We clear landslides and unstable rubble with hired excavators. While the slope can still move, nobody should sit in the cab. We need a remote operating robot that two people can put into an ordinary hydraulic excavator. It works the machine's own two joysticks and two travel levers by radio, and comes out again afterwards. Hire firms allow no change to the hydraulics, and the seat must stay in.

The cabs are dusty, shaken and often wet. Each machine has a 24 V battery, an electric pilot lock whose circuit we may interrupt, M8 threads in the sides of the seat pan, and a floor that takes M8 bolts. The joystick pivots are 430 mm above the floor and 688 mm apart. The travel levers are 58 mm apart and pivot 25 mm above the floor. The cushion's top is at 428 mm, and the backrest is 472 mm wide.

Our workshop saws, machines, cuts sheet and welds. It has one welder, and no budget for dies or moulds.

| Need | Target or limit |
|---|---|
| Volume | 20 sets a year |
| Joysticks | ±25° on both axes, 60 N at the grip |
| Travel levers | ±28°, 100 N at 180 mm above the pivot |
| Neutral to full throw | 0.5 s |
| Supply | 24 V, about 500 W continuous |
| Stop button or lost radio link | pilot lock shut at once, levers neutral within 0.5 s |
| Heaviest single unit | 15 kg |
| Room behind the backrest | 180 mm |
| Seats | cushion 430 to 490 mm deep, backrest 90 to 140 mm thick |
| Levers | joystick stems 18 to 23 mm, travel levers 16 to 21 mm |
| Floor under the seat | up to 70 mm lower than at the levers |
| Fitting | two people, one hour |
| Weather | rain and dust through an open cab |
| Build cost | 18,000 euros a set |

# The design

**What the levers ask**

Six motions have to be driven: two on each joystick and one on each travel lever. Held about 182 mm above its pivot, a joystick moves its grip nearly 80 mm each way for 25°. A travel lever moves 87 mm. The moments are 60 N × 0.18 m = 10.8 N m and 100 N × 0.18 m = 18 N m. Electric valves in the pilot lines would be neater, but the hire firms rule them out, so I move the levers themselves.

**One rod for two directions**

For a joystick I first consider a cross slide. It needs about 160 mm of travel both ways, with open rails in the dust beside the cushion. Instead I hang an electric cylinder in a gimbal behind the grip. Its stroke moves the lever fore and aft, a gearmotor swings it sideways, and it pitches freely as the grip rises and falls. Only one rod leaves the housing, through a wiper, and a ball joint takes the remaining angles.

At both ends of a straight fore-and-aft throw the rod's line passes 168 mm from the joystick's pivot, so it needs 10.8 / 0.168 = 64 N. The travel levers are harder. With the lever fully back the distance falls to 152 mm, and the rod needs 119 N. A crank would also work there, but it would swing an arm of at least 87 mm in the footwell and add another drive to stock. I use the same cylinder four times.

A 0.22 N m motor on a 6 mm lead gives 2π × 0.22 / 0.006 = 230 N before losses, and I rate it at 190 N, with 320 N peak. At 3000 rpm the rod runs at 300 mm/s. The motor lies folded back on top, with a belt at the rear. In line, it would lengthen the tail behind the pivot from 167 to about 237 mm, and a 25° swing would drive that into the backrest.

The rod slides in a bush at the front and on a banded piston behind. The piston is 48 mm long, so at full stroke the two guides are still 45 mm apart. The piston runs in a square room, whose walls stop it turning. An extruded barrel would suit that, but we need only 80 × 0.244 = 20 m a year, which doesn't pay for a die. I mill the barrel from 42 mm bar, open the room from underneath with a T-slot cutter, and bond a strip over the slot.

**Swinging the cylinder**

With the joystick fully forward, the ball is 329 mm ahead of the swing axis, so 60 N sideways asks for 20 N m. With 60 N on both axes, the rear inward corner needs an estimated 28 N m. A 60 W motor with a 150 to 1 planetary gearhead would give only 21 N m. A larger motor would cost current, so I take a higher ratio: 216 to 1 gives 21 × 216 / 150 = 30 N m, 43 N m at peak, and 3000 / 216 = 13.9 rpm, or 83°/s. Two 6804 bearings carry the ring, so the gearhead's shaft can float in its hub and give torque only. The head is a rectangular frame of milled 6061 plates, doweled to keep the two bearing seats in line.

**Holding on to the cab**

At peak, two joystick rods push back with 640 N. A stand on the floor would take each 320 N at 643 mm, which is 206 N m. A frame on the cushion sees the same force only 215 mm up, or 69 N m, so I build on the seat. Two rails lie along the cushion and four ratchet straps pull them down. The straps are 255 mm apart, so the lift at a front strap is about 138 / 0.255 / 2 = 270 N. If one rod pushes while the other pulls, the heads' 640 mm spacing on rails 260 mm apart makes it 69 × 640 / 260 / 0.255 = 670 N. The webbing leaves the rail only 21° below level, so it carries 670 / sin 21° = 1870 N, against 2500 N allowed, and the ratchet's preload has still to be added. When the rods push, the frame bears on the backrest and the cushion's front. When they pull, bars behind the backrest hold it.

The seat frame is 6061 tube, sawn and drilled at pitches of 18 and 20 mm for ball-lock pins, which need no tools. Inner tubes draw out of the rails for deeper cushions. The back frame is steel tube, because its many welds would soften 6061. Each head stands on a slotted deck, set sideways by the slot and in height by pinned posts.

The travel levers are only 58 mm apart, while a cylinder between its cheeks is 63.5 mm wide. I set the rods 92 mm apart and put the eye of each lever clamp 17 mm outward. The unit is bolted to the floor, since 640 N at 196 mm would otherwise tip it. Its deck and slotted heel are 5052 sheet, laser-cut and bent, and the heel drops to a lower floor.

**Supply and stopping**

The control box goes flat behind the backrest, where the floor stays free and water doesn't gather. It is bent steel sheet, which costs less than a welded aluminium case. Inside are six servo drives on one plate. At rated load four push motors take 3.5 A each, two swing motors 3 A each and the logic 1 A: 21 A, or about 500 W.

A cylinder doesn't slide back easily enough for a joystick's own spring to centre it. So a stop opens the pilot lock's circuit at once, through a two-channel safety relay, and the drives then have half a second to centre the levers before their contactors drop. A 6 F store covers a lost battery: ½ × 6 × (24² − 18²) = 756 J, while centring the levers should take 310 J at most, an estimate still to be tested. The circuit closes again only when all six axes read neutral.

One hybrid cable runs to each motor, outside the frame, with a free loop where the cylinder moves.

**Building, fitting and service**

The frames are welded in jigs. The back frame, the box's carrier and the heads' brackets are then coated, while the seat frame stays bare. Each cylinder is built from its rear block forwards, passed through its ring or set between its cheeks, and held by two screwed trunnion pins. On site the travel levers' clamps and the travel unit go in first. Then come the seat and back frames, straps, backrest clamp and box, then the heads and grip clamps, and last the stop button and the cables. The operator teaches the lever ends before work. A travel cylinder comes out by its two trunnion pins and its rod joint. For a joystick cylinder the gearmotor's plate comes off first and the ring lifts out, since the side plates leave no room to draw the pins. Any of the four barrels, screws or motors fits the others.

**Check against the brief**

- Joystick angle: met as drawn. The gate's corners need about 83 mm of the ±88 mm stroke and 24° of the swing's 25°. The spare stroke is about 5 mm each way, but the rails' holes for the cross beams are 20 mm apart, so some seats may miss the full angle until the heads get a finer fore-and-aft setting.
- Joystick force: not shown. With 60 N on both axes, the rear inward corner needs 28 N m of the swing's 30 N m rated, only 7% spare on an estimate. It has to be measured; if friction takes the rest, the gearmotor must grow.
- Travel levers: force met, with 119 N needed of 190 N. The full angle takes 87.5 mm of 88 mm, so it holds only if the unit is set to within about half a millimetre. Setting the clamps lower on the levers shortens the stroke needed and gives room. To be tested at fitting.
- Throw time: 0.26 to 0.29 s at full speed, without acceleration; the swing's 24° take 24 / 83 = 0.29 s. To be tested.
- Supply: met, 21 A × 24 V = 504 W for about 500 W.
- Stop: to be tested, centring time above all. The receiver's delay on a lost link isn't specified yet and counts too.
- Heaviest unit: the box with its carrier, about 12 kg by estimate, of about 40 kg in all. To be weighed.
- Room behind the backrest: met, 141 mm at the lid and at most 155 mm at a cable bend, of 180 mm.
- Seats: met, cushions 420 to 500 mm (asked 430 to 490) and backrests 80 to 150 mm (90 to 140).
- Levers: met, stems 17.5 to 24 mm (asked 18 to 23) and levers 15.5 to 22 mm (16 to 21).
- Floor: met, 79 mm lower for 70 mm.
- Fitting time, weather and shaking: to be tested.
- Cost: not costed; the parts list has to be priced. Four like cylinders, stock sections, sheet steel and no dies serve it.
- Volume: not shown; one welder's hours for 20 sets have to be summed.

Three weak spots stay open. The swing has no mechanical stop, only the controller's limits, and needs end stops. Heads set less than 640 mm apart, or on the posts' lowest holes, need the cross beams pinned one hole forward. That takes 20 mm of backward stroke where about 5 mm is spare, so such cabs need a reworked cylinder and swing range. Some like plugs on the controller board can be swapped; the robot then won't start, but one such swap could damage the board, so those leads are checked before first power and after every replugging until the plugs are keyed apart.

design.py (build123d, millimetres) builds the pieces and their assembly, and ends with product, the parts list, where each made piece names the folder of its shop programs. Its other words: bodies: what moves as one, the first standing still; joins: how the copies of a body hold; joints: a tree, each at 0 in the pose drawn; loops: pins that close a linkage; couples: gears, screws, belts and cables; cables: drawn only; order: each copy with the way it comes from, and how far; show: about six seconds of the product at work; stands: false if it is held, hung or bolted down; mounted: what a wall, door or bench holds; part_of: the larger machine; yearly: how many are made in a year; spec: the ratings, loads, sizes and flows of such a product; drives: what moves each axis; tools: tool points with their payload. Part 1 of 4:

FILE: design.py
"""Retrofit excavator operating robot: a seat frame with two joystick heads, a travel unit and a control box."""
import math

from build123d import *


X, Y, Z = Vector(1, 0, 0), Vector(0, 1, 0), Vector(0, 0, 1)
LOW = (Align.CENTER, Align.CENTER, Align.MIN)
HIGH = (Align.CENTER, Align.CENTER, Align.MAX)
SIDES = (1, -1)  # the driver's left, then the driver's right

# ---- Threads, holes and stock
PITCH = {3: 0.5, 4: 0.7, 5: 0.8, 6: 1, 8: 1.25, 10: 1, 18: 1}
CLEAR = {3: 3.4, 4: 4.5, 5: 5.5, 6: 6.6, 8: 9}
DRILL_POINT = 140
M3_DEEP, M4_DEEP, M5_DEEP, M6_DEEP = 9, 11.5, 13, 13  # blind threads
LEAD_IN = 0.5
HEAD_SEAT = (7.5, 4.5)  # counterbore for an M4 cap screw
TUBE, TUBE_WALL = 22.225, 2
SLIP, WELDED_SLIP = 22.4, 22.8  # bores that slide on the tube; the wider one takes up the scatter of two welded frames
BLOCK = 28.575
COPE_TIP = 6  # a coped end is cut square this far from the axis that it meets
PIN, PIN_GRIP, PIN_HOLE, HOLE_PITCH = 8, 30, 8.2, 20
VENT, WASHER_T = 3, 1.6
THRUST_L, BITE = 12, 0.02  # length of the screws that press a slip fit tight, and how far a tip sinks in
DOWEL_FIT = 0.02  # a dowel's hole is reamed so much under for a press, or over for a slip
CLAMP_GAP, VEE_R = 4, 5.5  # between the halves of a lever clamp, and the root of their V seats

# ---- Seat frame
LEAN = 2
RAIL_X, RAIL_Z, RAIL_FRONT = 130, 442, 44
RAIL_HOLES = [57 + k * HOLE_PITCH for k in range(15)]
SLIDE, SLIDE_BORE, SLIDE_FRONT, SLIDE_L, SLIDE_HOLES = 17.462, 17.6, 22, 250, RAIL_HOLES[:11]  # draws out of the rail, for cushions 420 to 500 deep
BACK_X, BACK_Y = 130, 420
BEAM_W, BEAM_L = 34.925, 300  # rear beam
BEAM_Y = BACK_Y + BLOCK / 2 * math.tan(math.radians(LEAN))
RAIL_L = BEAM_Y - BEAM_W / 2 - RAIL_FRONT
SOCKET_FOOT, SOCKET_L, SOCKET_WALL, SOCKET_PIN = BLOCK / 2 / math.cos(math.radians(LEAN)), 60, 2.8, 56
FORK_W, FORK_R, FORK_L, FORK_SLOT, FORK_BOLT = 33.4, 18, 44, 16, 33
FRONT_TOP, FRONT_DROP, TOP_BAR_DROP = 13, 236, 37
FRONT_HOLES = [76 + k * HOLE_PITCH for k in range(8)]
LOW_BAR_DROP, LOW_BAR_HALF = FRONT_HOLES[5], 114
TEE_L, TEE_H, TEE_BORE, TEE_PIN = 46, 32, 31, 30
LOW_BAR_HOLES = [s * (RAIL_X - TEE_PIN - k * HOLE_PITCH) for s in SIDES for k in range(5)]
CROSS_RISE, CROSS_HALF = 25.4, 222
LUG_END, LUG_TOP, LUG_SCREW = 32, 20, 24  # behind a cross block, for the screw that presses it on its rail
CROSS_Y = (RAIL_HOLES[6], RAIL_HOLES[12])
POST, POST_WALL, POST_X, POST_TIP, POST_TOP = 19.05, 4, 208, 6.5, 105
POST_PITCH = 18
POST_HOLES = [32 + k * POST_PITCH for k in range(4)]  # on the lowest, a sleeve clears the post's weld
SLEEVE, SLEEVE_WALL, SLEEVE_L = BLOCK, 4.6, 36
OUTRIGGER_TIP, OUTRIGGER_END = 10, 160
OUTRIGGER_Z = RAIL_Z + CROSS_RISE + POST_HOLES[2]
DECK_T, DECK_X, DECK_Y, DECK_SLOT, DECK_SLOT_W = 4.76, (28, 174), (-8, 128), (46, 164), 6.2
TIP_D, TIP_L, TIP_PLUG, TIP_PIN, TIP_PIN_AT = 14, 26, 20, (5, 32), 19
PLUG_D, PLUG_COLLAR, PLUG_HEAD, KNUCKLE_PLUG = 18, 22, 3, 2 * FRONT_TOP
STRAP_Y, STRAP_W, STRAP_T, SPOOL, SPOOL_Z, ANCHOR_Z = (110, 365), 25, 1.2, 10, 378, 322
RATCHET_W, RATCHET_T, RATCHET_H = 32, 2, 22

# ---- Back frame and carrier: heights along the backrest, depths behind the uprights
UPRIGHT_FOOT, TOP_BAR_H, TOP_BAR_HALF = 20, 477, 143
ROUND_BAR_H, ROUND_BAR_HALF, ROUND_BAR_AHEAD, ROUND_BAR_PIN = 265, 243, 17, 154
BAR, BAR_WALL, BAR_R, BAR_HALF, BAR_AHEAD, BAR_PIN = 25.4, 1.5, 2, 244, 20, 13
BAR_H = (397, 126)
END_L, END_W, END_TOP, END_SCREW, TANG, TANG_L = 30, 48, 19, 12, 22, 42
BACKREST, BACKREST_RANGE, ARM_PITCH = 110, (80, 150), 10  # thickness as set, and what the clamp takes
ARM, ARM_BORE, ARM_FRONT = 19.05, 19.5, BACKREST - BACKREST_RANGE[1] - BAR_AHEAD - END_W / 2
ARM_SEAT, ARM_SCREW_L, THIN_NUT = (6.5, 2.5), 16, 3  # pocket for the thumb screw's tip
ARM_SEATS = [END_SCREW - BAR_AHEAD + BACKREST - t for t in range(BACKREST_RANGE[0], BACKREST_RANGE[1] + 1, ARM_PITCH)]
ARM_X, ARM_PLAY = BAR_HALF + END_L / 2, (ARM_BORE - ARM) / 2
BACK_BAR_V, BACK_BAR_HALF = TUBE / 2 + BACKREST, BAR_HALF + END_L
PAD_D, PAD_L, PAD_V = 48, 50, 50  # rubber pads that press the backrest's sides
CARRIER, CARRIER_H, CARRIER_HALF = 15.875, 481, 209
STILE_L = CARRIER_H - CARRIER / 2 - BAR_H[0] - BAR / 2

# ---- Electric cylinder: z along the rod from the barrel's rear end, the motor toward +y
BODY, BODY_R, BARREL_L, STROKE = 42, 5, 244, 180
BORE, ROOM, PORT, PORT_THREAD = 34, 27, 16, 12  # a square room, whose walls stop the piston turning
ROOM_SLOT, STRIP_W, STRIP_T, STRIP_PLAY = 14.5, 24, 1.9, 0.2  # the cutter's way into that room, shut by a bonded strip underneath
PORTS = [(a * PORT, b * PORT) for a in SIDES for b in SIDES]
GROOVE_D, GROOVE_DEEP, GROOVE_AT = 3.175, 1, 10
BREATHER_AT = 7
TRUNNION, TRUNNION_D, BUSH_D, BUSH_L, BUSH_FLANGE, BUSH_SEAT = 124, 8, 10, 6.5, 1, 6
TRUNNION_PLAY, TRUNNION_L, TRUNNION_THREAD, TRUNNION_THREAD_L, TRUNNION_CORE = 0.03, 16, 10, 9.3, 8.4
TRUNNION_HEAD, TRUNNION_HEAD_L, TRUNNION_FLATS = 15, 4, 13
SPAN, CHEEK_T = 44.4, 9.53  # between the cheeks that carry a cylinder, and their thickness
SPIGOT, SPIGOT_PLAY, BUFFER_T = 2, 0.3, 2
CAP_L, CAP_BORE, GUIDE_D, GUIDE_L, WIPER_D, WIPER_L = 20, 23, 25, 15, 30, 5
REAR_T, MOTOR_WALL, MOTOR_STEP, BELT_C = 16, 5, 27.5, 49
BEARING = (8, 22, 7)  # 608
RETAINER_T, RETAINER_SCREW, RETAINER_HOLE = 1.9, 15, 17.5
COVER_L, COVER_WALL, COVER_SCREWS = 27, 2, [(s * 15.5, 23.5) for s in SIDES]
MOTOR_L, MOTOR_PILOT, MOTOR_HOLES, MOTOR_SHAFT = 70, 22, 31, 6  # NEMA 17 face
OUTLET = (BODY / 2 + 10, 0, MOTOR_L - 10)
MOTOR_SCREWS = [(a * MOTOR_HOLES / 2, BELT_C + b * MOTOR_HOLES / 2) for a in SIDES for b in SIDES]
PULLEY_TEETH, PULLEY_AT, BELT_PITCH, BELT_W = 30, -23.5, 2, 6
SCREW_D, SCREW_LEAD, SCREW_TIP = 10, 6, 224
NUT_AT, NUT_FLANGE, NUT_SQUARE, NUT_D, NUT_L, NUT_PCD = 5, 6, 26, 18, 24, 25
NUT_SCREWS = [(NUT_PCD / 2 * math.cos(math.radians(a)), NUT_PCD / 2 * math.sin(math.radians(a))) for a in (45, 135, 225, 315)]
PISTON_L, PISTON_PLAY, PISTON_BORE, NUT_SEAT = 48, 0.8, 11, (NUT_D + 0.1, NUT_L + 0.5)  # its length keeps the rod's two guides apart
BAND_L, BAND_T, BAND_R, BAND_PLAY = 10, 1.5, 3, 0.1  # the piston's guide band
BAND_NECK = ROOM - BAND_PLAY - 2 * BAND_T
JOINT, JOINT_L, RELIEF, RELIEF_D = 18, 20, 2, 16.4  # fine thread at both ends of the rod
ROD, ROD_BORE, ROD_L, NOSE_D, NOSE_L, NOSE_FLATS = 21.96, 16.2, 207, 22, 6, 19
PISTON_AT = NUT_AT + NUT_FLANGE
ROD_AT = PISTON_AT + PISTON_L
NOSE_FRONT = ROD_AT + ROD_L + NOSE_L

# ---- Joystick head
HEAD_X, HEAD_Y, HEAD_W, HEAD_H, HEAD_D = 320, 250, 101, 122, 54
PLATE_T, SIDE_T, REBATE, SIDE_SCREW = 12, 8, 1, 18
SIDE_X, SIDE_DOWEL, DOWEL_DEEP = (HEAD_W - SIDE_T) / 2, (4, 16), 8  # dowels hold the two bearing seats in line
SIDE_HALF, SIDE_SCREWS = HEAD_H / 2 - PLATE_T + REBATE, [(a * SIDE_X, b * SIDE_SCREW) for a in SIDES for b in SIDES]
SWING_BEARING = (20, 32, 7)  # 6804
GEAR_D, GEAR_L, GEAR_PCD, GEAR_SHAFT, GEAR_KEY, GEAR_RATIO, SWING_MOTOR = 52, 45, 44, 12, 4, 216, 56
GEAR_SCREWS = [(a * GEAR_PCD / 2 * math.sqrt(0.5), b * GEAR_PCD / 2 * math.sqrt(0.5)) for a in SIDES for b in SIDES]
GEAR_PILOT, SWING_SEAT = PLATE_T - SWING_BEARING[2], SWING_BEARING[1] - 0.02
JOURNAL = SWING_BEARING[0] - 0.02  # slides in its bearing, so that the gimbal lifts out
RING_W, RING_H, RING_D, RING_WINDOW = SPAN + 2 * CHEEK_T, 80, 28, 56
HUB_PRESS, HUB_COLLAR_D, END_PLAY = 0.05, 23.5, 0.3
HUB_BORE = GEAR_SHAFT + 0.1  # the gearhead's shaft floats in the hub, and gives torque only
HUB_SPIGOT, HUB_COLLAR = (RING_H - RING_WINDOW) / 2, (HEAD_H - RING_H) / 2 - PLATE_T
FOOT_W, FOOT_H, FOOT_FRONT, FOOT_SCREWS = 80, 31, 33, [(s * 16, -24) for s in SIDES]
FOOT_DOWEL, FOOT_DOWELS = (6, 12), [(s * 28, FOOT_SCREWS[0][1]) for s in SIDES]  # run in the deck's slot and take the swing torque
SENSOR, SENSOR_SCREW, SENSOR_FLANGE, SENSOR_GAP, MAGNET = 18, 13, 3, 1.5, (6, 3)
SENSOR_POCKET, CHANNEL_W, CHANNEL_H = (38, 22, 6.5), 10, 10
FOOT_SPIGOT, FOOT_RECESS, KEYWAY = SWING_BEARING[1] - 0.1, (26, 0.4), GEAR_SHAFT / 2 + 1.8
HEAD_Z = OUTRIGGER_Z + TUBE / 2 + DECK_T + FOOT_H + HEAD_H / 2
SWING, PITCH_DOWN, GRIP_LEAN, GRIP_ROLL = 5, 7, 5, 25
BALL_D, BALL_AT, BALL_SOCKET, BALL_LIP = 16, 20, 14, 2.6
STEM, GRIP_W, GRIP_H, GRIP_BACK, GRIP_FRONT, GRIP_SCREW = 20, 44, 28, 22, 18, 16.5

# ---- Travel unit: y from the cylinders' trunnions
TRAVEL_X, TRAVEL_Y, TRAVEL_Z, TRAVEL_HALF, TRAVEL_TILT = 22, -254, 196, 46, 3
BASE_T, BASE_R, BASE_TOP = 4.76, 6, 50
BASE_FRONT, BASE_REAR, BASE_REAR_HALF, BASE_HALF, BASE_FLANGE = -19, 183, 135, 168, 36
LEG_W, LEG_Y, TOE_Y, TOE_HOLE, CORNER_R = 55, -48, -82, -71, 5
BASE_SLOTS = [((140, -2), (140, -20)), ((122, 140), (129, 85))]
BACK_PLATE_X, BACK_PLATE_HALF, BACK_PLATE_H, BACK_PLATE_FOOT, BACK_PLATE_R, SLOT_W = 22, 128, 209, 38, 8, 7
BACK_SLOTS = [(22, 62, 155), (37, 62, 155), (67, 108, 194), (84, 108, 194), (101, 108, 194)]
BACK_BOLT_X, BACK_BOLT_Z = BACK_SLOTS[1][0], 76
HEEL_HOLES = [(s * 100, 25) for s in SIDES]  # for M8 floor bolts, which keep the unit from tipping forward
CHEEK_R, CHEEK_REAR, CHEEK_SCREWS = 15, 95, (15, 75)
CHEEK_H = TRAVEL_Z - BASE_TOP
CHEEK_X = [s * TRAVEL_HALF + k * (SPAN + CHEEK_T) / 2 for s in SIDES for k in SIDES]
WEB_Y, WEB_H, WEB_SCREWS = -5, 66, (16, 50)
LEVER, LEVER_HALF, LEVER_LEAN, EYE_AT, EYE_SLOT = 18, 29, 20, 24, 12.3
KNOB_D, KNOB_L, EYE_PIN_D, EYE_PIN_THREAD = 22, 14, 7.97, 6
CLAMP_X, CLAMP_H, CLAMP_T, CLAMP_EYE = (-25, 60), 26, 19, 42
CLAMP_BAR_T, CLAMP_THREAD = 25, 19  # the bar's depth holds blind threads for the thinnest lever
EYE_X, EAR_R, EAR_END = TRAVEL_HALF - LEVER_HALF, 10, CLAMP_EYE + 11
CLAMP_SCREWS, CLAMP_SEAT = (-EYE_X, EYE_X), 10  # evenly about the lever; the outer head is sunk in the floor of the fork's slot
EYE_PIN_SHANK, EYE_PIN_L, EYE_PIN_CORE = (BLOCK + EYE_SLOT) / 2 - 0.1, BLOCK, 4.6

# ---- Rod end M8
ROD_END_D = 8  # bore in the ball (H7)
ROD_END_TH = 8  # thread
ROD_END_PITCH = 1.25  # thread pitch
ROD_END_B = 12  # ball width
ROD_END_C = 9  # eye width
ROD_END_HEAD = 24  # eye diameter
ROD_END_BALL = 15.88  # ball diameter
ROD_END_H = 42  # ball's centre to the end of the stud
ROD_END_TL = 25  # thread length

# ---- Control box: x toward the driver's right, y up, z away from the seat
BOX_W, BOX_H, BOX_MID = 396, 292, 510
BOX_D, BOX_T, BOX_R = 120, 1.52, 1.52  # depth
BOX_SCREWS = [(s * 130, h - BOX_MID) for s in SIDES for h in (BAR_H[0], CARRIER_H)]
LID_D, LID_PLAY, LID_SCREW_X, LID_SCREW_Z, GASKET_T, GASKET_W, GASKET_GAP = 26, 1, 120, 108, 6, 12, 4
SEAM, O_CORD, O_GROOVE = 7, 1.5, (2.1, 1.15)
CONNECTOR_HOLE, RIVET_HOLE, AERIAL_HOLE, LAMP_HOLE = 20.2, 6, 8.2, 12.2
TOP_PLUGS = [(-s * 157, z) for s in SIDES for z in (35, 78)]
SIDE_PLUGS = [(108 - 50 * k, 58) for k in range(4)]
LOCK_PLUG = (-132, 58)  # underneath
HANDLE_HALF, HANDLE_Z, HANDLE_H = 43, 50, 30
AERIALS = [(81, 88), (16, 88)]
RECEIVER, RECEIVER_SCREW, LAMP = (7, 50), 45, (-92, 50)
CORNER_GAP, LID_W, LID_H, LID_TOP = 0.2, BOX_W + 2 * (LID_PLAY + BOX_T), BOX_H + 2 * (LID_PLAY + BOX_T), BOX_D + GASKET_GAP + BOX_T
PANEL_W, PANEL_H, PANEL_T, MOUNT_H = 344, 240, 4.76, 15
MOUNTS = [(a * 163, b * 106) for a in SIDES for b in SIDES]
DRIVES, DRIVE_EAR = [(-100 + 38 * k, 50) for k in range(6)], 55
MODULES, MODULE_EAR, TERMINAL_IN = {  # width, length, height and places on the mounting plate
    "Surge stopper": (30, 42, 30, [(141, -64)]), "Energy store": (45, 98, 55, [(134, 50)]), "Fuse holder": (20, 42, 30, [(113, -64)]),
    "Contactor": (38, 42, 50, [(39, -64), (81, -64)]), "Inrush limiter": (26, 42, 30, [(4, -64)]), "Terminal block": (40, 42, 30, [(-32, -64)]),
    "Safety relay": (36, 84, 60, [(-140, 43)]),
}, 6, 7
BOARD, BOARD_W, BOARD_H, BOARD_T, BOARD_LIFT = (-112, -58), 110, 64, 1.6, 10
BOARD_HOLES = [(a * (BOARD_W / 2 - 5), b * (BOARD_H / 2 - 5)) for a in SIDES for b in SIDES]
STUD_HOLE, FLOOR_HOLES = 4, [(CLEAR[6], *at) for at in BOX_SCREWS]
WALL_HOLES = {  # by the way that the wall faces: diameter, place along the wall, height
    (0, 1): [(CONNECTOR_HOLE, *at) for at in TOP_PLUGS] + [(AERIAL_HOLE, *at) for at in AERIALS]
    + [(d, s * x, z) for d, x, z in ((CLEAR[5], HANDLE_HALF, HANDLE_Z), (RIVET_HOLE, LID_SCREW_X, LID_SCREW_Z)) for s in SIDES],
    (0, -1): [(CONNECTOR_HOLE, *LOCK_PLUG)] + [(RIVET_HOLE, s * LID_SCREW_X, LID_SCREW_Z) for s in SIDES],
    (1, 0): [(CONNECTOR_HOLE, *at) for at in SIDE_PLUGS],
    (-1, 0): [(CONNECTOR_HOLE, *RECEIVER), (LAMP_HOLE, *LAMP)] + [(CLEAR[4], RECEIVER[0] + s * RECEIVER_SCREW, RECEIVER[1]) for s in SIDES],
}
STANDOFF_HOLE, STANDOFFS = 4.2, [(BOARD[0] + x, BOARD[1] + y) for x, y in BOARD_HOLES]
BOARD_PLUGS = {"lamp": (-41, -18), "radio": (-41, -2), "drives": (-41, 16), "supply": (41, -21), "store": (41, -10), "relay": (41, 2), "watchdog": (41, 17), "lock": (-30, 9)}
EAR_T, DRIVE_H, DRIVE_TERMINAL = 2, 62, 34
MODULE_SCREWS = [(x, y + s * DRIVE_EAR) for x, y in DRIVES for s in SIDES]
MODULE_SCREWS += [(x, y + s * (length / 2 + MODULE_EAR)) for width, length, height, places in MODULES.values() for x, y in places for s in SIDES]
STOP_AT, STOP_W, STOP_H = (255, -35, 0), 68, 53
BATTERY_FUSE_AT, BATTERY_PLUG_AT, LOCK_PLUG_AT = (-270, 430, 0), (-270, 300, 0), (370, 300, 0)

# ---- The excavator's own seat and levers
SEAT_HALF, CUSHION_Z, SEAT_BASE_Z = 225, RAIL_Z - BLOCK / 2, 280
SEAT_FRONT, SEAT_REAR, SEAT_R, BACKREST_HALF = 9.7, 530, 30, 236
ANCHORS = [(s * SEAT_HALF, y) for y in STRAP_Y for s in SIDES]
SEAT_HANDLE_W, SEAT_HANDLE_H, SEAT_HANDLE_D, SEAT_HANDLE_Z = 160, 44, 20, 290
STICK_X, STICK_Y, STICK_Z, CONSOLE_HALF, CONSOLE_Z = 344, 30, 430, 66, (137, 281, 389)
LEVER_Y, LEVER_Z, LEVER_BELOW, LEVER_ABOVE = -525, 25, 114, 336

# ---- Where the groups stand
FRONT = Pos(0, 0, RAIL_Z) * Rot(-LEAN, 0, 0)
BACK = Pos(0, BACK_Y, RAIL_Z) * Rot(-LEAN, 0, 0)
HEADS = [Pos(s * HEAD_X, HEAD_Y, HEAD_Z) for s in SIDES]
GIMBALS = [head * Rot(0, 0, -s * SWING) for s, head in zip(SIDES, HEADS)]
TRAVEL = Pos(TRAVEL_X, TRAVEL_Y, 0)
CRADLES = GIMBALS + [TRAVEL * Pos(s * TRAVEL_HALF, 0, TRAVEL_Z) for s in SIDES]
CYLINDERS = [c * Rot(90 + down, 0, 0) * Pos(0, 0, -TRUNNION) for c, down in zip(CRADLES, (PITCH_DOWN, PITCH_DOWN, -TRAVEL_TILT, -TRAVEL_TILT))]
RODS = [c * Pos(0, 0, STROKE / 2) for c in CYLINDERS]
MOTORS = [c * Pos(0, BELT_C, MOTOR_WALL - REAR_T) * Rot(0, 0, 90 - 90 * s) for c, s in zip(CYLINDERS, SIDES * 2)]
PULLEYS = [c * Pos(0, y, PULLEY_AT) * Rot(0, 180, 0) for c in CYLINDERS for y in (0, BELT_C)]
BALLS = [r * Pos(0, 0, NOSE_FRONT + BALL_AT) for r in RODS[:2]]
SOCKETS = [b * Rot(GRIP_LEAN, 0, 0) for b in BALLS]
GRIPS = [b * Pos(0, 0, BALL_SOCKET + GRIP_BACK) * Rot(0, 0, s * GRIP_ROLL) for s, b in zip(SIDES, SOCKETS)]
EYES = [r * Pos(0, 0, NOSE_FRONT + EYE_AT) for r in RODS[2:]]
LEVERS = [Pos(e.position) * Rot(-LEVER_LEAN, 0, 0) * Pos(-s * EYE_X, -CLAMP_EYE, 0) for s, e in zip(SIDES, EYES)]
CLAMPS = [lever * Rot(0, 90 - 90 * s, 0) for s, lever in zip(SIDES, LEVERS)]
STICKS = [Pos(s * STICK_X, STICK_Y, STICK_Z) for s in SIDES]
SEAT_HANDLE = Pos(0, SEAT_FRONT + SEAT_HANDLE_D - 2, SEAT_HANDLE_Z) * Rot(90, 0, 0)
LEVER_PIVOTS = [Pos(TRAVEL_X + s * LEVER_HALF, LEVER_Y, LEVER_Z) for s in SIDES]
BAR_ENDS = [BACK * Pos(s * BAR_HALF, -BAR_AHEAD, h) * Rot(0, 0, 90 - 90 * s) for h in BAR_H for s in SIDES]
TEES = [FRONT * Pos(s * RAIL_X, 0, -LOW_BAR_DROP) * Rot(0, 0, 90 - 90 * s) for s in SIDES]
BOX = BACK * Plane((0, BACK_BAR_V + CARRIER, BOX_MID), x_dir=-X, z_dir=Y).location
PANEL = BOX * Pos(0, 0, BOX_T + MOUNT_H + PANEL_T)


def facing(at, along, across=None):
    """A place at a point, with its z along a direction."""
    return Plane(at, x_dir=across, z_dir=along).location


TOP_SOCKETS = [BOX * facing((x, BOX_H / 2, z), Y, X * math.copysign(1, x)) for x, z in TOP_PLUGS]
SIDE_SOCKETS = [BOX * facing((BOX_W / 2, y, z), X, Y) for y, z in SIDE_PLUGS]
LOCK_SOCKET = BOX * facing((LOCK_PLUG[0], -BOX_H / 2, LOCK_PLUG[1]), -Y, X)
PANEL_SOCKETS = TOP_SOCKETS + SIDE_SOCKETS + [LOCK_SOCKET]
AERIAL_FEET = [BOX * facing((x, BOX_H / 2, z), Y, X) for x, z in AERIALS]
LID_NUTS = [BOX * facing((a * LID_SCREW_X, b * BOX_H / 2, LID_SCREW_Z), Y * b, X) for a in SIDES for b in SIDES]
PINS = (
    [BACK * facing((s * (BACK_X - BLOCK / 2), 0, SOCKET_PIN), X * -s, Z) for s in SIDES]  # back frame in its sockets
    + [facing((s * (RAIL_X + BLOCK / 2), CROSS_Y[0], RAIL_Z), X * s, Y) for s in SIDES]  # front cross beam and slides on the rails
    + [FRONT * facing((s * x, -BLOCK / 2, -LOW_BAR_DROP), -Y, along) for x, along in ((RAIL_X - TEE_PIN, X), (RAIL_X, Z)) for s in SIDES]  # tee blocks
    + [facing((s * POST_X, y + SLEEVE / 2, OUTRIGGER_Z), Y, Z) for y in CROSS_Y for s in SIDES]  # brackets on the posts
    + [BACK * facing((s * (BAR_HALF - BAR_PIN), -BAR_AHEAD - BAR / 2, h), -Y, X) for h in BAR_H for s in SIDES]  # bar ends
    + [BACK * facing((s * ROUND_BAR_PIN, -ROUND_BAR_AHEAD, ROUND_BAR_H + TUBE / 2), Z, X) for s in SIDES]  # two spares, parked in the round bar
)
EYE_PINS = [c * facing((EYE_X + BLOCK / 2, CLAMP_EYE, 0), X, Y) for c in CLAMPS]


# ---- Features that many pieces share

def hole(at, along, d, depth, lead=0, point=False):
    """Cuts a round hole from a face: lead is the chamfer at its mouth, point leaves the drill's cone."""
    r = d / 2
    mouth = [(r + lead, 0), (r, lead)] if lead else [(r, 0)]
    tip = depth + (r / math.tan(math.radians(DRILL_POINT / 2)) if point else 0)
    half = Face(Wire.make_polygon([(a, 0, b) for a, b in [(0, 0), *mouth, (r, depth), (0, tip)]]))
    add(facing(at, along) * Solid.revolve(half, 360, Axis.Z), mode=Mode.SUBTRACT)


def through(at, along, d, length=80):
    """Cuts a round hole both ways from a point."""
    hole(Vector(at) - along * length / 2, along, d, length)


def tapped(at, along, size, depth):
    """Cuts a blind thread, drilled three pitches deeper."""
    hole(at, along, size - PITCH[size], depth + 3 * PITCH[size], point=True)
    hole(at, along, size, depth)


def pipe(d, wall, start, end):
    """Adds a length of round tube along z."""
    with Locations((0, 0, start)):
        Cylinder(d / 2, end - start, align=LOW)
        Cylinder(d / 2 - wall, end - start, align=LOW, mode=Mode.SUBTRACT)


def turned(*profile):
    """Adds a body of revolution about z from (radius, z) corners."""
    add(Solid.revolve(Face(Wire.make_polygon([(r, 0, z) for r, z in profile])), 360, Axis.Z))


def hexagon(flats, start, end):
    """Adds a hexagon along z."""
    with BuildSketch(Plane.XY.offset(start)) as section:
        RegularPolygon(flats / 2, 6, major_radius=False)
    extrude(section.sketch, amount=end - start)


def bore_section(play=0):
    """What fits the barrel's square room: a round with four flats."""
    with BuildSketch() as section:
        Circle((BORE - play) / 2)
        Rectangle(ROOM - play, ROOM - play, mode=Mode.INTERSECT)
    return section.sketch


def vee(d):
    """A right-angled V seat toward +y, whose flanks touch a round of this diameter at the origin."""
    apex = d / math.sqrt(2)
    with BuildSketch() as seat:
        Polygon((-apex, 0), (apex, 0), (0, apex), align=None)
        fillet(seat.vertices().sort_by(Axis.Y)[-1], VEE_R)
    return seat.sketch


def bent_strip(corners, t, r):
    """The edge-on outline of a bent sheet, from the corners of its middle line."""
    with BuildSketch() as outline:
        with BuildLine():
            FilletPolyline(*corners, radius=r + t / 2)
        trace(line_width=t)
    return outline.sketch


# ---- Seat frame

def make_rail():
    with BuildPart() as rail:
        pipe(TUBE, TUBE_WALL, 0, RAIL_L)
        for y in RAIL_HOLES:
            through((0, 0, y - RAIL_FRONT), X, PIN_HOLE)
    return rail.part


def make_rail_slide():
    with BuildPart() as slide:
        pipe(SLIDE, TUBE_WALL, 0, SLIDE_L)
        through((0, 0, FORK_BOLT - SLIDE_FRONT), X, CLEAR[6])
        for y in SLIDE_HOLES:
            through((0, 0, y - SLIDE_FRONT), X, PIN_HOLE)
    return slide.part


def make_rear_beam():
    with BuildPart() as beam:
        with BuildSketch(Plane.YZ):
            RectangleRounded(BEAM_W, BLOCK, TUBE_WALL)
            Rectangle(BEAM_W - 2 * TUBE_WALL, BLOCK - 2 * TUBE_WALL, mode=Mode.SUBTRACT)
        extrude(amount=BEAM_L / 2, both=True)
    return beam.part


def make_socket():
    with BuildPart() as socket:
        pipe(BLOCK, SOCKET_WALL, -BLOCK, SOCKET_L)
        split(bisect_by=Plane.XY.rotated((LEAN, 0, 0)))
        through((0, 0, SOCKET_PIN - SOCKET_FOOT), X, PIN_HOLE)
    return socket.part


def make_knuckle_fork():
    with BuildPart() as fork:
        with BuildSketch(Plane.YZ) as side:
            Circle(FORK_R)
            Rectangle(FORK_L, BLOCK, align=(Align.MIN, Align.CENTER))
            fillet(side.vertices().filter_by(lambda v: 1 < v.X < FORK_R), 10)
        extrude(amount=FORK_W / 2, both=True)
        with Locations((0, FORK_SLOT, 0)):
            Box(SLIP, FORK_L, FORK_L, align=(Align.CENTER, Align.MAX, Align.CENTER), mode=Mode.SUBTRACT)
        hole((0, FORK_L, 0), -Y, SLIDE_BORE, FORK_L - SLIDE_FRONT, lead=LEAD_IN)
        through((0, 0, 0), X, PIN_HOLE)
        through((0, FORK_BOLT, 0), X, CLEAR[6])
    return fork.part


def make_front_upright():
    with BuildPart() as upright:
        pipe(TUBE, TUBE_WALL, -FRONT_DROP, FRONT_TOP)
        through((0, 0, 0), X, PIN_HOLE)
        for drop in FRONT_HOLES:
            through((0, 0, -drop), Y, PIN_HOLE)
    return upright.part


def make_knuckle_plug():
    plug, collar = PLUG_D / 2, PLUG_COLLAR / 2
    with BuildPart() as insert:  # keeps the knuckle bolt from crushing the tube
        turned((0, -KNUCKLE_PLUG), (plug - 1, -KNUCKLE_PLUG), (plug, 1 - KNUCKLE_PLUG), (plug, 0), (collar, 0), (collar, PLUG_HEAD - 1), (collar - 1, PLUG_HEAD), (0, PLUG_HEAD))
        through((0, 0, -FRONT_TOP), X, PIN_HOLE)
    return insert.part


def make_front_top_bar():
    with BuildPart() as bar:
        pipe(TUBE, TUBE_WALL, COPE_TIP - RAIL_X, RAIL_X - COPE_TIP)
        for s in SIDES:
            through((0, 0, s * RAIL_X), X, TUBE)
        hole((TUBE / 2, 0, 0), -X, VENT, TUBE / 2)  # vent for welding
    return bar.part


def make_front_low_bar():
    with BuildPart() as bar:
        pipe(TUBE, TUBE_WALL, -LOW_BAR_HALF, LOW_BAR_HALF)
        for x in LOW_BAR_HOLES:
            through((0, 0, x), Y, PIN_HOLE)
    return bar.part


def make_tee_block():
    with BuildPart() as tee:
        with BuildSketch():
            Circle(BLOCK / 2)
            Rectangle(TEE_L, BLOCK, align=(Align.MAX, Align.CENTER))
        extrude(amount=TEE_H / 2, both=True)
        for s in SIDES:
            hole((0, 0, s * TEE_H / 2), Z * -s, SLIP, TEE_H, lead=LEAD_IN)
        hole((-TEE_L, 0, 0), X, SLIP, TEE_BORE, lead=LEAD_IN)
        for x in (0, -TEE_PIN):
            through((x, 0, 0), Y, PIN_HOLE)
    return tee.part


def cross_block_outline():
    with BuildSketch(Plane.YZ) as outline:
        with Locations((0, CROSS_RISE)):
            Circle(BLOCK / 2)
            Rectangle(BLOCK, CROSS_RISE + BLOCK / 2, align=(Align.CENTER, Align.MAX))
        with Locations((0, LUG_TOP)):
            Rectangle(LUG_END, LUG_TOP + BLOCK / 2, align=(Align.MIN, Align.MAX))
        fillet(outline.vertices().sort_by_distance((BLOCK / 2, LUG_TOP))[0], 5)
    return outline.sketch


def make_cross_block():
    with BuildPart() as block:
        extrude(cross_block_outline(), amount=BLOCK / 2, both=True)
        hole((0, LUG_END, 0), -Y, WELDED_SLIP, LUG_END + BLOCK, lead=LEAD_IN)
        hole((0, LUG_SCREW, LUG_TOP), -Z, 6, LUG_TOP)
        for s in SIDES:
            hole((s * BLOCK / 2, 0, CROSS_RISE), X * -s, SLIP, BLOCK, lead=LEAD_IN)
        through((0, 0, 0), X, PIN_HOLE)
    return block.part


def make_cross_beam():
    with BuildPart() as beam:
        pipe(TUBE, TUBE_WALL, -CROSS_HALF, CROSS_HALF)
    return beam.part


def make_post():
    with BuildPart() as post:
        pipe(POST, POST_WALL, POST_TIP, POST_TOP)
        through((0, 0, 0), X, TUBE)
        for z in POST_HOLES:
            through((0, 0, z), Y, PIN_HOLE)
    return post.part


def make_sleeve():
    with BuildPart() as sleeve:
        pipe(SLEEVE, SLEEVE_WALL, -SLEEVE_L / 2, SLEEVE_L / 2)
        through((0, 0, 0), Y, PIN_HOLE)
        hole((0, 0, 0), -X, 6, SLEEVE)  # for the screw that presses it on its post
    return sleeve.part


def make_outrigger():
    with BuildPart() as outrigger:
        pipe(TUBE, TUBE_WALL, OUTRIGGER_TIP, OUTRIGGER_END)
        through((0, 0, 0), X, SLEEVE)
    return outrigger.part


def make_deck():
    with BuildPart() as deck:
        with BuildSketch():
            with Locations((sum(DECK_X) / 2, sum(DECK_Y) / 2)):
                RectangleRounded(DECK_X[1] - DECK_X[0], DECK_Y[1] - DECK_Y[0], 6)
            with Locations((sum(DECK_SLOT) / 2, HEAD_Y + FOOT_SCREWS[0][1] - CROSS_Y[0])):
                SlotCenterToCenter(DECK_SLOT[1] - DECK_SLOT[0], DECK_SLOT_W, mode=Mode.SUBTRACT)  # sets the spacing of the heads
        extrude(amount=DECK_T)
    return deck.part


def make_outrigger_tip():
    plug, collar = PLUG_D / 2, PLUG_COLLAR / 2
    with BuildPart() as tip:
        turned((0, -TIP_PLUG), (plug - 1, -TIP_PLUG), (plug, 2 - TIP_PLUG), (plug, 0), (collar, 0), (collar, PLUG_HEAD), (TIP_D / 2, 2 * PLUG_HEAD), (TIP_D / 2, TIP_L - 2), (TIP_D / 2 - 2, TIP_L), (0, TIP_L))
        through((0, 0, TIP_PIN_AT), X, TIP_PIN[0] - DOWEL_FIT)
    return tip.part


# ---- Back frame and carrier

def make_back_upright():
    with BuildPart() as upright:
        pipe(TUBE, TUBE_WALL, UPRIGHT_FOOT, TOP_BAR_H - COPE_TIP)
        through((0, 0, TOP_BAR_H), X, TUBE)
        through((0, 0, SOCKET_PIN), X, PIN_HOLE)
    return upright.part


def make_back_top_bar():
    with BuildPart() as bar:
        pipe(TUBE, TUBE_WALL, -TOP_BAR_HALF, TOP_BAR_HALF)
    return bar.part


def make_round_bar():
    with BuildPart() as bar:
        pipe(TUBE, TUBE_WALL, -ROUND_BAR_HALF, ROUND_BAR_HALF)
        for s in SIDES:
            through((0, ROUND_BAR_AHEAD, s * BACK_X), X, TUBE)  # saddle for the upright
            through((0, 0, s * ROUND_BAR_PIN), X, PIN_HOLE)
    return bar.part


def make_square_bar():
    with BuildPart() as bar:
        with BuildSketch(Plane.YZ):
            RectangleRounded(BAR, BAR, BAR_R)
            RectangleRounded(BAR - 2 * BAR_WALL, BAR - 2 * BAR_WALL, BAR_R - BAR_WALL, mode=Mode.SUBTRACT)
        extrude(amount=BAR_HALF, both=True)
        for s in SIDES:
            through((s * BACK_X, BAR_AHEAD, 0), Z, TUBE)  # saddle for the upright
            through((s * (BAR_HALF - BAR_PIN), 0, 0), Y, PIN_HOLE)
    return bar.part


def make_bar_end():
    with BuildPart() as end:
        with Locations((0, 0, -BAR / 2)):
            Box(END_L, END_W, BAR / 2 + END_TOP, align=(Align.MIN, Align.CENTER, Align.MIN))
        fillet(end.edges().filter_by(Axis.X), BAR_R)
        with BuildSketch(Plane.YZ):  # tang that slides in the square bar
            RectangleRounded(TANG, TANG, BAR_R)
        extrude(amount=-TANG_L)
        chamfer(end.faces().sort_by(Axis.X)[0].edges(), 1)
        for k in range(2):
            through((-BAR_PIN - k * HOLE_PITCH, 0, 0), Y, PIN_HOLE)
        for s in SIDES:
            hole((END_L / 2, s * END_W / 2, ARM_PLAY), Y * -s, ARM_BORE, END_W, lead=LEAD_IN)
            hole((END_L / 2, s * END_SCREW, END_TOP), -Z, 6, END_TOP)  # the screw takes the rear one, where the box's weight doesn't bear on it
    return end.part


def make_side_arm():
    with BuildPart() as arm:
        with Locations((0, 0, ARM_FRONT)):
            Cylinder(ARM / 2, BACK_BAR_V - ARM_FRONT, align=LOW)
        for v in ARM_SEATS:
            hole((0, -ARM / 2, v), Y, *ARM_SEAT)
    return arm.part


def make_back_bar():
    with BuildPart() as bar:
        Box(2 * BACK_BAR_HALF, CARRIER, BAR)
        for s in SIDES:
            through((s * BOX_SCREWS[0][0], 0, 0), Y, 6)
    return bar.part


def make_carrier_stile():
    with BuildPart() as stile:
        Box(CARRIER, CARRIER, STILE_L, align=LOW)
    return stile.part


def make_carrier_rail():
    with BuildPart() as rail:
        Box(2 * CARRIER_HALF, CARRIER, CARRIER)
        for s in SIDES:
            through((s * BOX_SCREWS[0][0], 0, 0), Y, 6)
    return rail.part


# ---- Electric cylinder

def make_barrel():
    with BuildPart() as barrel:
        with BuildSketch():
            RectangleRounded(BODY, BODY, BODY_R)
            Rectangle(ROOM, ROOM, mode=Mode.SUBTRACT)
            Rectangle(ROOM_SLOT, BODY, align=(Align.CENTER, Align.MAX), mode=Mode.SUBTRACT)
            with Locations((0, -BODY / 2)):
                Rectangle(STRIP_W + STRIP_PLAY, 2 * STRIP_T, mode=Mode.SUBTRACT)
            with PolarLocations((BODY + GROOVE_D) / 2 - GROOVE_DEEP, 3, angular_range=270):
                with Locations((0, GROOVE_AT), (0, -GROOVE_AT)):
                    Circle(GROOVE_D / 2, mode=Mode.SUBTRACT)
        extrude(amount=BARREL_L)
        for x, y in PORTS:
            tapped((x, y, 0), Z, 4, PORT_THREAD)
            tapped((x, y, BARREL_L), -Z, 4, PORT_THREAD)
        for s in SIDES:  # blind seats for the trunnion bushes
            hole((s * BODY / 2, 0, TRUNNION), X * -s, BUSH_D, BUSH_SEAT, lead=LEAD_IN)
    return barrel.part


def make_barrel_strip():
    with BuildPart() as strip:
        with BuildSketch():
            Rectangle(STRIP_W, BARREL_L - STRIP_PLAY)
            with Locations((0, BREATHER_AT - BARREL_L / 2)):  # the barrel breathes and drains underneath
                Circle(VENT / 2, mode=Mode.SUBTRACT)
        extrude(amount=STRIP_T)
    return strip.part


def make_trunnion_pin():
    journal, r, core, head = (TRUNNION_D - TRUNNION_PLAY) / 2, TRUNNION_THREAD / 2, TRUNNION_CORE / 2, TRUNNION_HEAD / 2
    with BuildPart() as pin:  # screwed into the ring or cheek up to its head
        turned((0, -TRUNNION_L), (journal - LEAD_IN, -TRUNNION_L), (journal, LEAD_IN - TRUNNION_L), (journal, -TRUNNION_THREAD_L), (r - LEAD_IN, -TRUNNION_THREAD_L), (r, LEAD_IN - TRUNNION_THREAD_L),
               (r, -RELIEF), (core, -RELIEF), (core, 0), (head, 0), (head, TRUNNION_HEAD_L), (0, TRUNNION_HEAD_L))
        Box(TRUNNION_FLATS, TRUNNION_HEAD, 2 * TRUNNION_L, mode=Mode.INTERSECT)
    return pin.part


def make_front_cap():
    with BuildPart() as cap:
        with BuildSketch():
            RectangleRounded(BODY, BODY, BODY_R)
        extrude(amount=CAP_L)
        extrude(bore_section(SPIGOT_PLAY), amount=-SPIGOT)  # spigot that centres the cap in the barrel
        hole((0, 0, CAP_L), -Z, WIPER_D, WIPER_L, lead=LEAD_IN)
        hole((0, 0, CAP_L - WIPER_L), -Z, GUIDE_D, GUIDE_L)
        through((0, 0, 0), Z, CAP_BORE)
        for x, y in PORTS:
            hole((x, y, CAP_L), -Z, *HEAD_SEAT)
            through((x, y, 0), Z, CLEAR[4])
    return cap.part


def motor_slots():
    with BuildSketch(Plane.XY.offset(-REAR_T)) as slots:  # to tighten the belt
        with Locations((0, BELT_C)):
            SlotCenterToCenter(1, MOTOR_PILOT + 0.2, rotation=90)
        with Locations(*MOTOR_SCREWS):
            SlotCenterToCenter(1, CLEAR[3], rotation=90)
    return slots.sketch


def make_rear_block():
    with BuildPart() as block:
        with BuildSketch():
            with Locations((0, BELT_C / 2)):
                RectangleRounded(BODY, BODY + BELT_C, BODY_R)
        extrude(amount=-REAR_T)
        with Locations((0, MOTOR_STEP, MOTOR_WALL - REAR_T)):
            Box(2 * BODY, 2 * BODY, REAR_T, align=(Align.CENTER, Align.MIN, Align.MIN), mode=Mode.SUBTRACT)
        extrude(bore_section(SPIGOT_PLAY), amount=SPIGOT)
        hole((0, 0, -REAR_T), Z, BEARING[1], 2 * BEARING[2], lead=LEAD_IN)
        through((0, 0, 0), Z, RETAINER_HOLE)
        extrude(motor_slots(), amount=REAR_T, mode=Mode.SUBTRACT)
        for x, y in PORTS:
            hole((x, y, -REAR_T), Z, *HEAD_SEAT)
            through((x, y, 0), Z, CLEAR[4])
        for s in SIDES:
            tapped((s * RETAINER_SCREW, 0, -REAR_T), Z, 3, M3_DEEP)
        for x, y in COVER_SCREWS:
            tapped((x, y, -REAR_T), Z, 3, M3_DEEP)
    return block.part


def make_retainer():
    with BuildPart() as retainer:
        with BuildSketch():
            RectangleRounded(2 * RETAINER_SCREW + 7.4, 23, 3)
            Circle(RETAINER_HOLE / 2, mode=Mode.SUBTRACT)
            with GridLocations(2 * RETAINER_SCREW, 0, 2, 1):
                Circle(CLEAR[3] / 2, mode=Mode.SUBTRACT)
        extrude(amount=RETAINER_T)
    return retainer.part


def make_belt_cover():
    with BuildPart() as cover:
        with BuildSketch():
            with Locations((0, BELT_C / 2)):
                RectangleRounded(BODY, BODY + BELT_C, BODY_R)
        extrude(amount=-COVER_L)
        chamfer(cover.faces().sort_by(Axis.Z)[0].edges(), 1)
        with BuildSketch():
            with Locations((0, BELT_C / 2)):
                RectangleRounded(BODY - 2 * COVER_WALL, BODY + BELT_C - 2 * COVER_WALL, BODY_R - COVER_WALL)
            for x, y in COVER_SCREWS:  # screw bosses, tied to the wall
                with Locations((x * 1.2, y)):
                    SlotCenterToCenter(0.4 * abs(x), 7, mode=Mode.SUBTRACT)
        extrude(amount=COVER_WALL - COVER_L, mode=Mode.SUBTRACT)
        for x, y in COVER_SCREWS:
            through((x, y, 0), Z, CLEAR[3] + 0.2)
    return cover.part


def make_buffer():
    with BuildPart() as buffer:
        with BuildSketch():
            add(bore_section(2 * SPIGOT_PLAY))
            Circle(11.3, mode=Mode.SUBTRACT)
        extrude(amount=BUFFER_T)
    return buffer.part


def make_piston():
    r, end = (BORE - PISTON_PLAY) / 2, PISTON_L + JOINT_L
    with BuildPart() as piston:
        turned((0, 0), (r, 0), (r, PISTON_L - LEAD_IN), (r - LEAD_IN, PISTON_L), (RELIEF_D / 2, PISTON_L), (RELIEF_D / 2, PISTON_L + RELIEF),
               (JOINT / 2, PISTON_L + RELIEF), (JOINT / 2, end - 1), (JOINT / 2 - 1, end), (0, end))
        Box(ROOM - PISTON_PLAY, ROOM - PISTON_PLAY, end, align=LOW, mode=Mode.INTERSECT)
        with BuildSketch():  # neck for the guide band, which the nut's flange shuts in
            Rectangle(BORE, BORE)
            RectangleRounded(BAND_NECK, BAND_NECK, BAND_R, mode=Mode.SUBTRACT)
        extrude(amount=BAND_L, mode=Mode.SUBTRACT)
        hole((0, 0, 0), Z, *NUT_SEAT, lead=LEAD_IN)
        hole((0, 0, 0), Z, PISTON_BORE, end)
        for x, y in NUT_SCREWS:
            tapped((x, y, 0), Z, 3, M3_DEEP)
    return piston.part


def make_rod():
    with BuildPart() as rod:
        pipe(ROD, (ROD - ROD_BORE) / 2, 0, ROD_L)
        chamfer(rod.edges().filter_by(GeomType.CIRCLE).filter_by(lambda e: e.radius > JOINT / 2), LEAD_IN)
        for z, along in ((0, Z), (ROD_L, -Z)):
            hole((0, 0, z), along, JOINT - PITCH[JOINT], JOINT_L + 6)
            hole((0, 0, z), along, JOINT, JOINT_L + 2)
    return rod.part


def make_rod_nose():
    r = NOSE_D / 2
    with BuildPart() as nose:
        turned((0, -JOINT_L), (JOINT / 2 - 1, -JOINT_L), (JOINT / 2, 1 - JOINT_L), (JOINT / 2, -RELIEF), (RELIEF_D / 2, -RELIEF), (RELIEF_D / 2, 0),
               (r, 0), (r, NOSE_L - LEAD_IN), (r - LEAD_IN, NOSE_L), (0, NOSE_L))
        Box(NOSE_FLATS, 2 * r, 2 * JOINT_L, mode=Mode.INTERSECT)
        through((0, 0, 0), Z, 8)
    return nose.part


# ---- Joystick head

def make_end_plate():
    with BuildPart() as plate:
        with BuildSketch():
            RectangleRounded(HEAD_W, HEAD_D, 1)
        extrude(amount=PLATE_T)
        with Locations(*[(s * HEAD_W / 2, 0, PLATE_T) for s in SIDES]):  # rebates that locate the side plates
            Box(2 * SIDE_T, 2 * HEAD_D, REBATE, align=HIGH, mode=Mode.SUBTRACT)
        hole((0, 0, PLATE_T), -Z, SWING_SEAT, PLATE_T, lead=LEAD_IN)
        hole((0, 0, 0), Z, SWING_SEAT, PLATE_T, lead=LEAD_IN)
        for x, y in GEAR_SCREWS:
            hole((x, y, PLATE_T), -Z, *HEAD_SEAT)
            through((x, y, 0), Z, CLEAR[4])
        with Locations(*SIDE_SCREWS):
            Hole(CLEAR[4] / 2)
        for s in SIDES:
            through((s * SIDE_X, 0, 0), Z, SIDE_DOWEL[0] + DOWEL_FIT)
    return plate.part


def make_side_plate():
    with BuildPart() as plate:
        Box(SIDE_T, HEAD_D, 2 * SIDE_HALF)
        for b in SIDES:
            hole((0, 0, b * SIDE_HALF), Z * -b, SIDE_DOWEL[0] - DOWEL_FIT, DOWEL_DEEP + 2, point=True)
            for a in SIDES:
                tapped((0, a * SIDE_SCREW, b * SIDE_HALF), Z * -b, 4, M4_DEEP)
    return plate.part


def make_gimbal_ring():
    with BuildPart() as ring:
        with BuildSketch(Plane.XZ):
            RectangleRounded(RING_W, RING_H, 8)
            RectangleRounded(SPAN, RING_WINDOW, 6.5, mode=Mode.SUBTRACT)
        extrude(amount=RING_D / 2, both=True)
        for s in SIDES:
            hole((0, 0, s * RING_H / 2), Z * -s, SWING_BEARING[0], RING_H, lead=LEAD_IN)
        through((0, 0, 0), X, TRUNNION_THREAD)
    return ring.part


def hub_body(collar):
    """Adds what the drive hub and the pivot stub share: a spigot for the ring, a collar and a journal."""
    spigot, journal, top = (SWING_BEARING[0] + HUB_PRESS) / 2, JOURNAL / 2, collar + SWING_BEARING[2]
    turned((0, -HUB_SPIGOT), (spigot - LEAD_IN, -HUB_SPIGOT), (spigot, 1 - HUB_SPIGOT), (spigot, 0), (HUB_COLLAR_D / 2, 0), (HUB_COLLAR_D / 2, collar),
           (journal, collar), (journal, top - LEAD_IN), (journal - LEAD_IN, top), (0, top))
    return top


def make_drive_hub():
    with BuildPart() as hub:  # its spigot is knurled, to carry the swing torque into the ring
        top = hub_body(HUB_COLLAR - END_PLAY)
        hole((0, 0, top), -Z, HUB_BORE, top + HUB_SPIGOT, lead=LEAD_IN)
        Box(KEYWAY, GEAR_KEY, 4 * top, align=(Align.MIN, Align.CENTER, Align.CENTER), mode=Mode.SUBTRACT)  # keyway to DIN 6885
    return hub.part


def make_pivot_stub():
    with BuildPart() as stub:
        top = hub_body(HUB_COLLAR)
        hole((0, 0, top), -Z, MAGNET[0] + 0.1, MAGNET[1])
    return stub.part

def make_foot():
    with BuildPart() as foot:
        with BuildSketch():
            with Locations((0, (HEAD_D / 2 - FOOT_FRONT) / 2)):
                RectangleRounded(FOOT_W, HEAD_D / 2 + FOOT_FRONT, 6)
        extrude(amount=FOOT_H)
        top = FOOT_H + GEAR_PILOT
        turned((0, 0), (FOOT_SPIGOT / 2, 0), (FOOT_SPIGOT / 2, top), (0, top))  # spigot under the lower bearing
        hole((0, 0, top), -Z, *FOOT_RECESS)
        through((0, 0, 0), Z, SENSOR + 0.1)
        with BuildSketch():  # room for the sensor's flange, and a way for its cable
            RectangleRounded(*SENSOR_POCKET)
            Rectangle(CHANNEL_W, HEAD_D, align=(Align.CENTER, Align.MIN))
        extrude(amount=CHANNEL_H, mode=Mode.SUBTRACT)
        for x, y in GEAR_SCREWS:
            tapped((x, y, FOOT_H), -Z, 4, M4_DEEP)
        for x, y in FOOT_SCREWS:
            tapped((x, y, 0), Z, 6, M6_DEEP)
        for x, y in FOOT_DOWELS:
            hole((x, y, 0), Z, FOOT_DOWEL[0] - DOWEL_FIT, DOWEL_DEEP + 2, point=True)
        for s in SIDES:
            tapped((s * SENSOR_SCREW, 0, CHANNEL_H), Z, 3, M3_DEEP)
    return foot.part


def grip_outline(thickness):
    """Half a joystick clamp above the stem, which runs along y; it grips stems of 17.5 to 24."""
    with BuildSketch(Plane.XZ) as outline:
        with Locations((0, CLAMP_GAP / 2)):
            Rectangle(GRIP_W, thickness - CLAMP_GAP / 2, align=(Align.CENTER, Align.MIN))
        fillet(outline.vertices(), 1.5)
        add(vee(STEM), mode=Mode.SUBTRACT)
    return outline.sketch


def make_grip_saddle():
    with BuildPart() as saddle:
        extrude(grip_outline(GRIP_BACK), amount=GRIP_H / 2, both=True)
        through((0, 0, 0), Z, 8)
        for s in SIDES:
            through((s * GRIP_SCREW, 0, 0), Z, 5)
    return saddle.part


def make_grip_strap():
    with BuildPart() as strap:
        extrude(grip_outline(GRIP_FRONT), amount=GRIP_H / 2, both=True)
        for s in SIDES:
            through((s * GRIP_SCREW, 0, 0), Z, CLEAR[5])
    return strap.part


# ---- Travel unit

def base_outline(rear, toe):
    """The base plate from above, between two values of y: a deck that widens to two legs."""
    with BuildSketch() as outline:
        half = [(0, BASE_FRONT), (BASE_HALF - LEG_W, BASE_FRONT), (BASE_HALF - LEG_W, toe), (BASE_HALF, toe), (BASE_HALF, BASE_FRONT), (BASE_REAR_HALF, BASE_REAR - 25), (BASE_REAR_HALF, rear), (0, rear)]
        Polygon(*half[1:-1], *[(-x, y) for x, y in half[-2:0:-1]], align=None)
        fillet(outline.vertices().filter_by(lambda v: abs(abs(v.X) - BASE_HALF) > 1 and abs(v.Y - BASE_FRONT) < 1), 5)
        for (x0, y0), (x1, y1) in BASE_SLOTS:
            for s in SIDES:
                SlotCenterPoint((s * (x0 + x1) / 2, (y0 + y1) / 2), (s * x1, y1), CLEAR[8], mode=Mode.SUBTRACT)
        with Locations(*[(x, y) for x in CHEEK_X for y in CHEEK_SCREWS]):
            Circle(CLEAR[5] / 2, mode=Mode.SUBTRACT)
    return outline.sketch


def make_base_plate():
    h = BASE_T / 2
    with BuildPart() as base:
        edge = [(TOE_Y, h), (LEG_Y + h, h), (LEG_Y + h, BASE_TOP - h), (BASE_REAR - h, BASE_TOP - h), (BASE_REAR - h, BASE_TOP + BASE_FLANGE)]
        extrude(Plane.YZ * bent_strip(edge, BASE_T, BASE_R), amount=BASE_HALF, both=True)
        extrude(base_outline(BASE_REAR + 1, TOE_Y - 1), amount=TRAVEL_Z, both=True, mode=Mode.INTERSECT)
        fillet(base.edges().filter_by(Axis.Z).group_by(Axis.Y)[0] + base.edges().filter_by(Axis.Y).group_by(Axis.Z)[-1], CORNER_R)
        for s in SIDES:
            hole((s * (BASE_HALF - LEG_W / 2), TOE_HOLE, 0), Z, CLEAR[8], BASE_T)
            through((BACK_PLATE_X + s * BACK_BOLT_X, BASE_REAR, BACK_BOLT_Z), Y, CLEAR[6], 20)
    return base.part


def back_slots():
    with BuildSketch() as slots:
        for x, low, high in BACK_SLOTS:
            with Locations((x, (low + high) / 2), (-x, (low + high) / 2)):
                SlotCenterToCenter(high - low, SLOT_W, rotation=90)
    return slots.sketch


def make_back_plate():
    h = BASE_T / 2
    with BuildPart() as plate:
        extrude(Plane.YZ * bent_strip([(h, BACK_PLATE_H), (h, h), (BACK_PLATE_FOOT, h)], BASE_T, BASE_R), amount=BACK_PLATE_HALF, both=True)
        fillet(plate.edges().filter_by(Axis.Y).group_by(Axis.Z)[-1], BACK_PLATE_R)
        fillet(plate.edges().filter_by(Axis.Z).group_by(Axis.Y)[-1], CORNER_R)
        extrude(Plane.XZ * back_slots(), amount=BASE_T, both=True, mode=Mode.SUBTRACT)
        for x, y in HEEL_HOLES:
            hole((x, y, 0), Z, CLEAR[8], BASE_T)
    return plate.part


def cheek_outline():
    with BuildSketch() as outline:
        with BuildLine():
            top = CenterArc((0, 0), CHEEK_R, 35, 145)
            Polyline(top @ 1, (-CHEEK_R, -CHEEK_H), (CHEEK_REAR, -CHEEK_H), (CHEEK_REAR, 15 - CHEEK_H), top @ 0)
        make_face()
    return outline.sketch


def make_cheek():
    with BuildPart() as cheek:
        extrude(cheek_outline(), amount=CHEEK_T / 2, both=True)
        through((0, 0, 0), Z, TRUNNION_THREAD)
        for up in WEB_SCREWS:
            through((WEB_Y, up - CHEEK_H, 0), Z, CLEAR[5])
        for y in CHEEK_SCREWS:
            tapped((y, -CHEEK_H, 0), Y, 5, M5_DEEP)
    return cheek.part


def make_web():
    with BuildPart() as web:
        Box(SPAN, WEB_H, CHEEK_T, align=(Align.CENTER, Align.MIN, Align.CENTER))
        for s in SIDES:
            for up in WEB_SCREWS:
                tapped((s * SPAN / 2, up, 0), X * -s, 5, M5_DEEP)
    return web.part
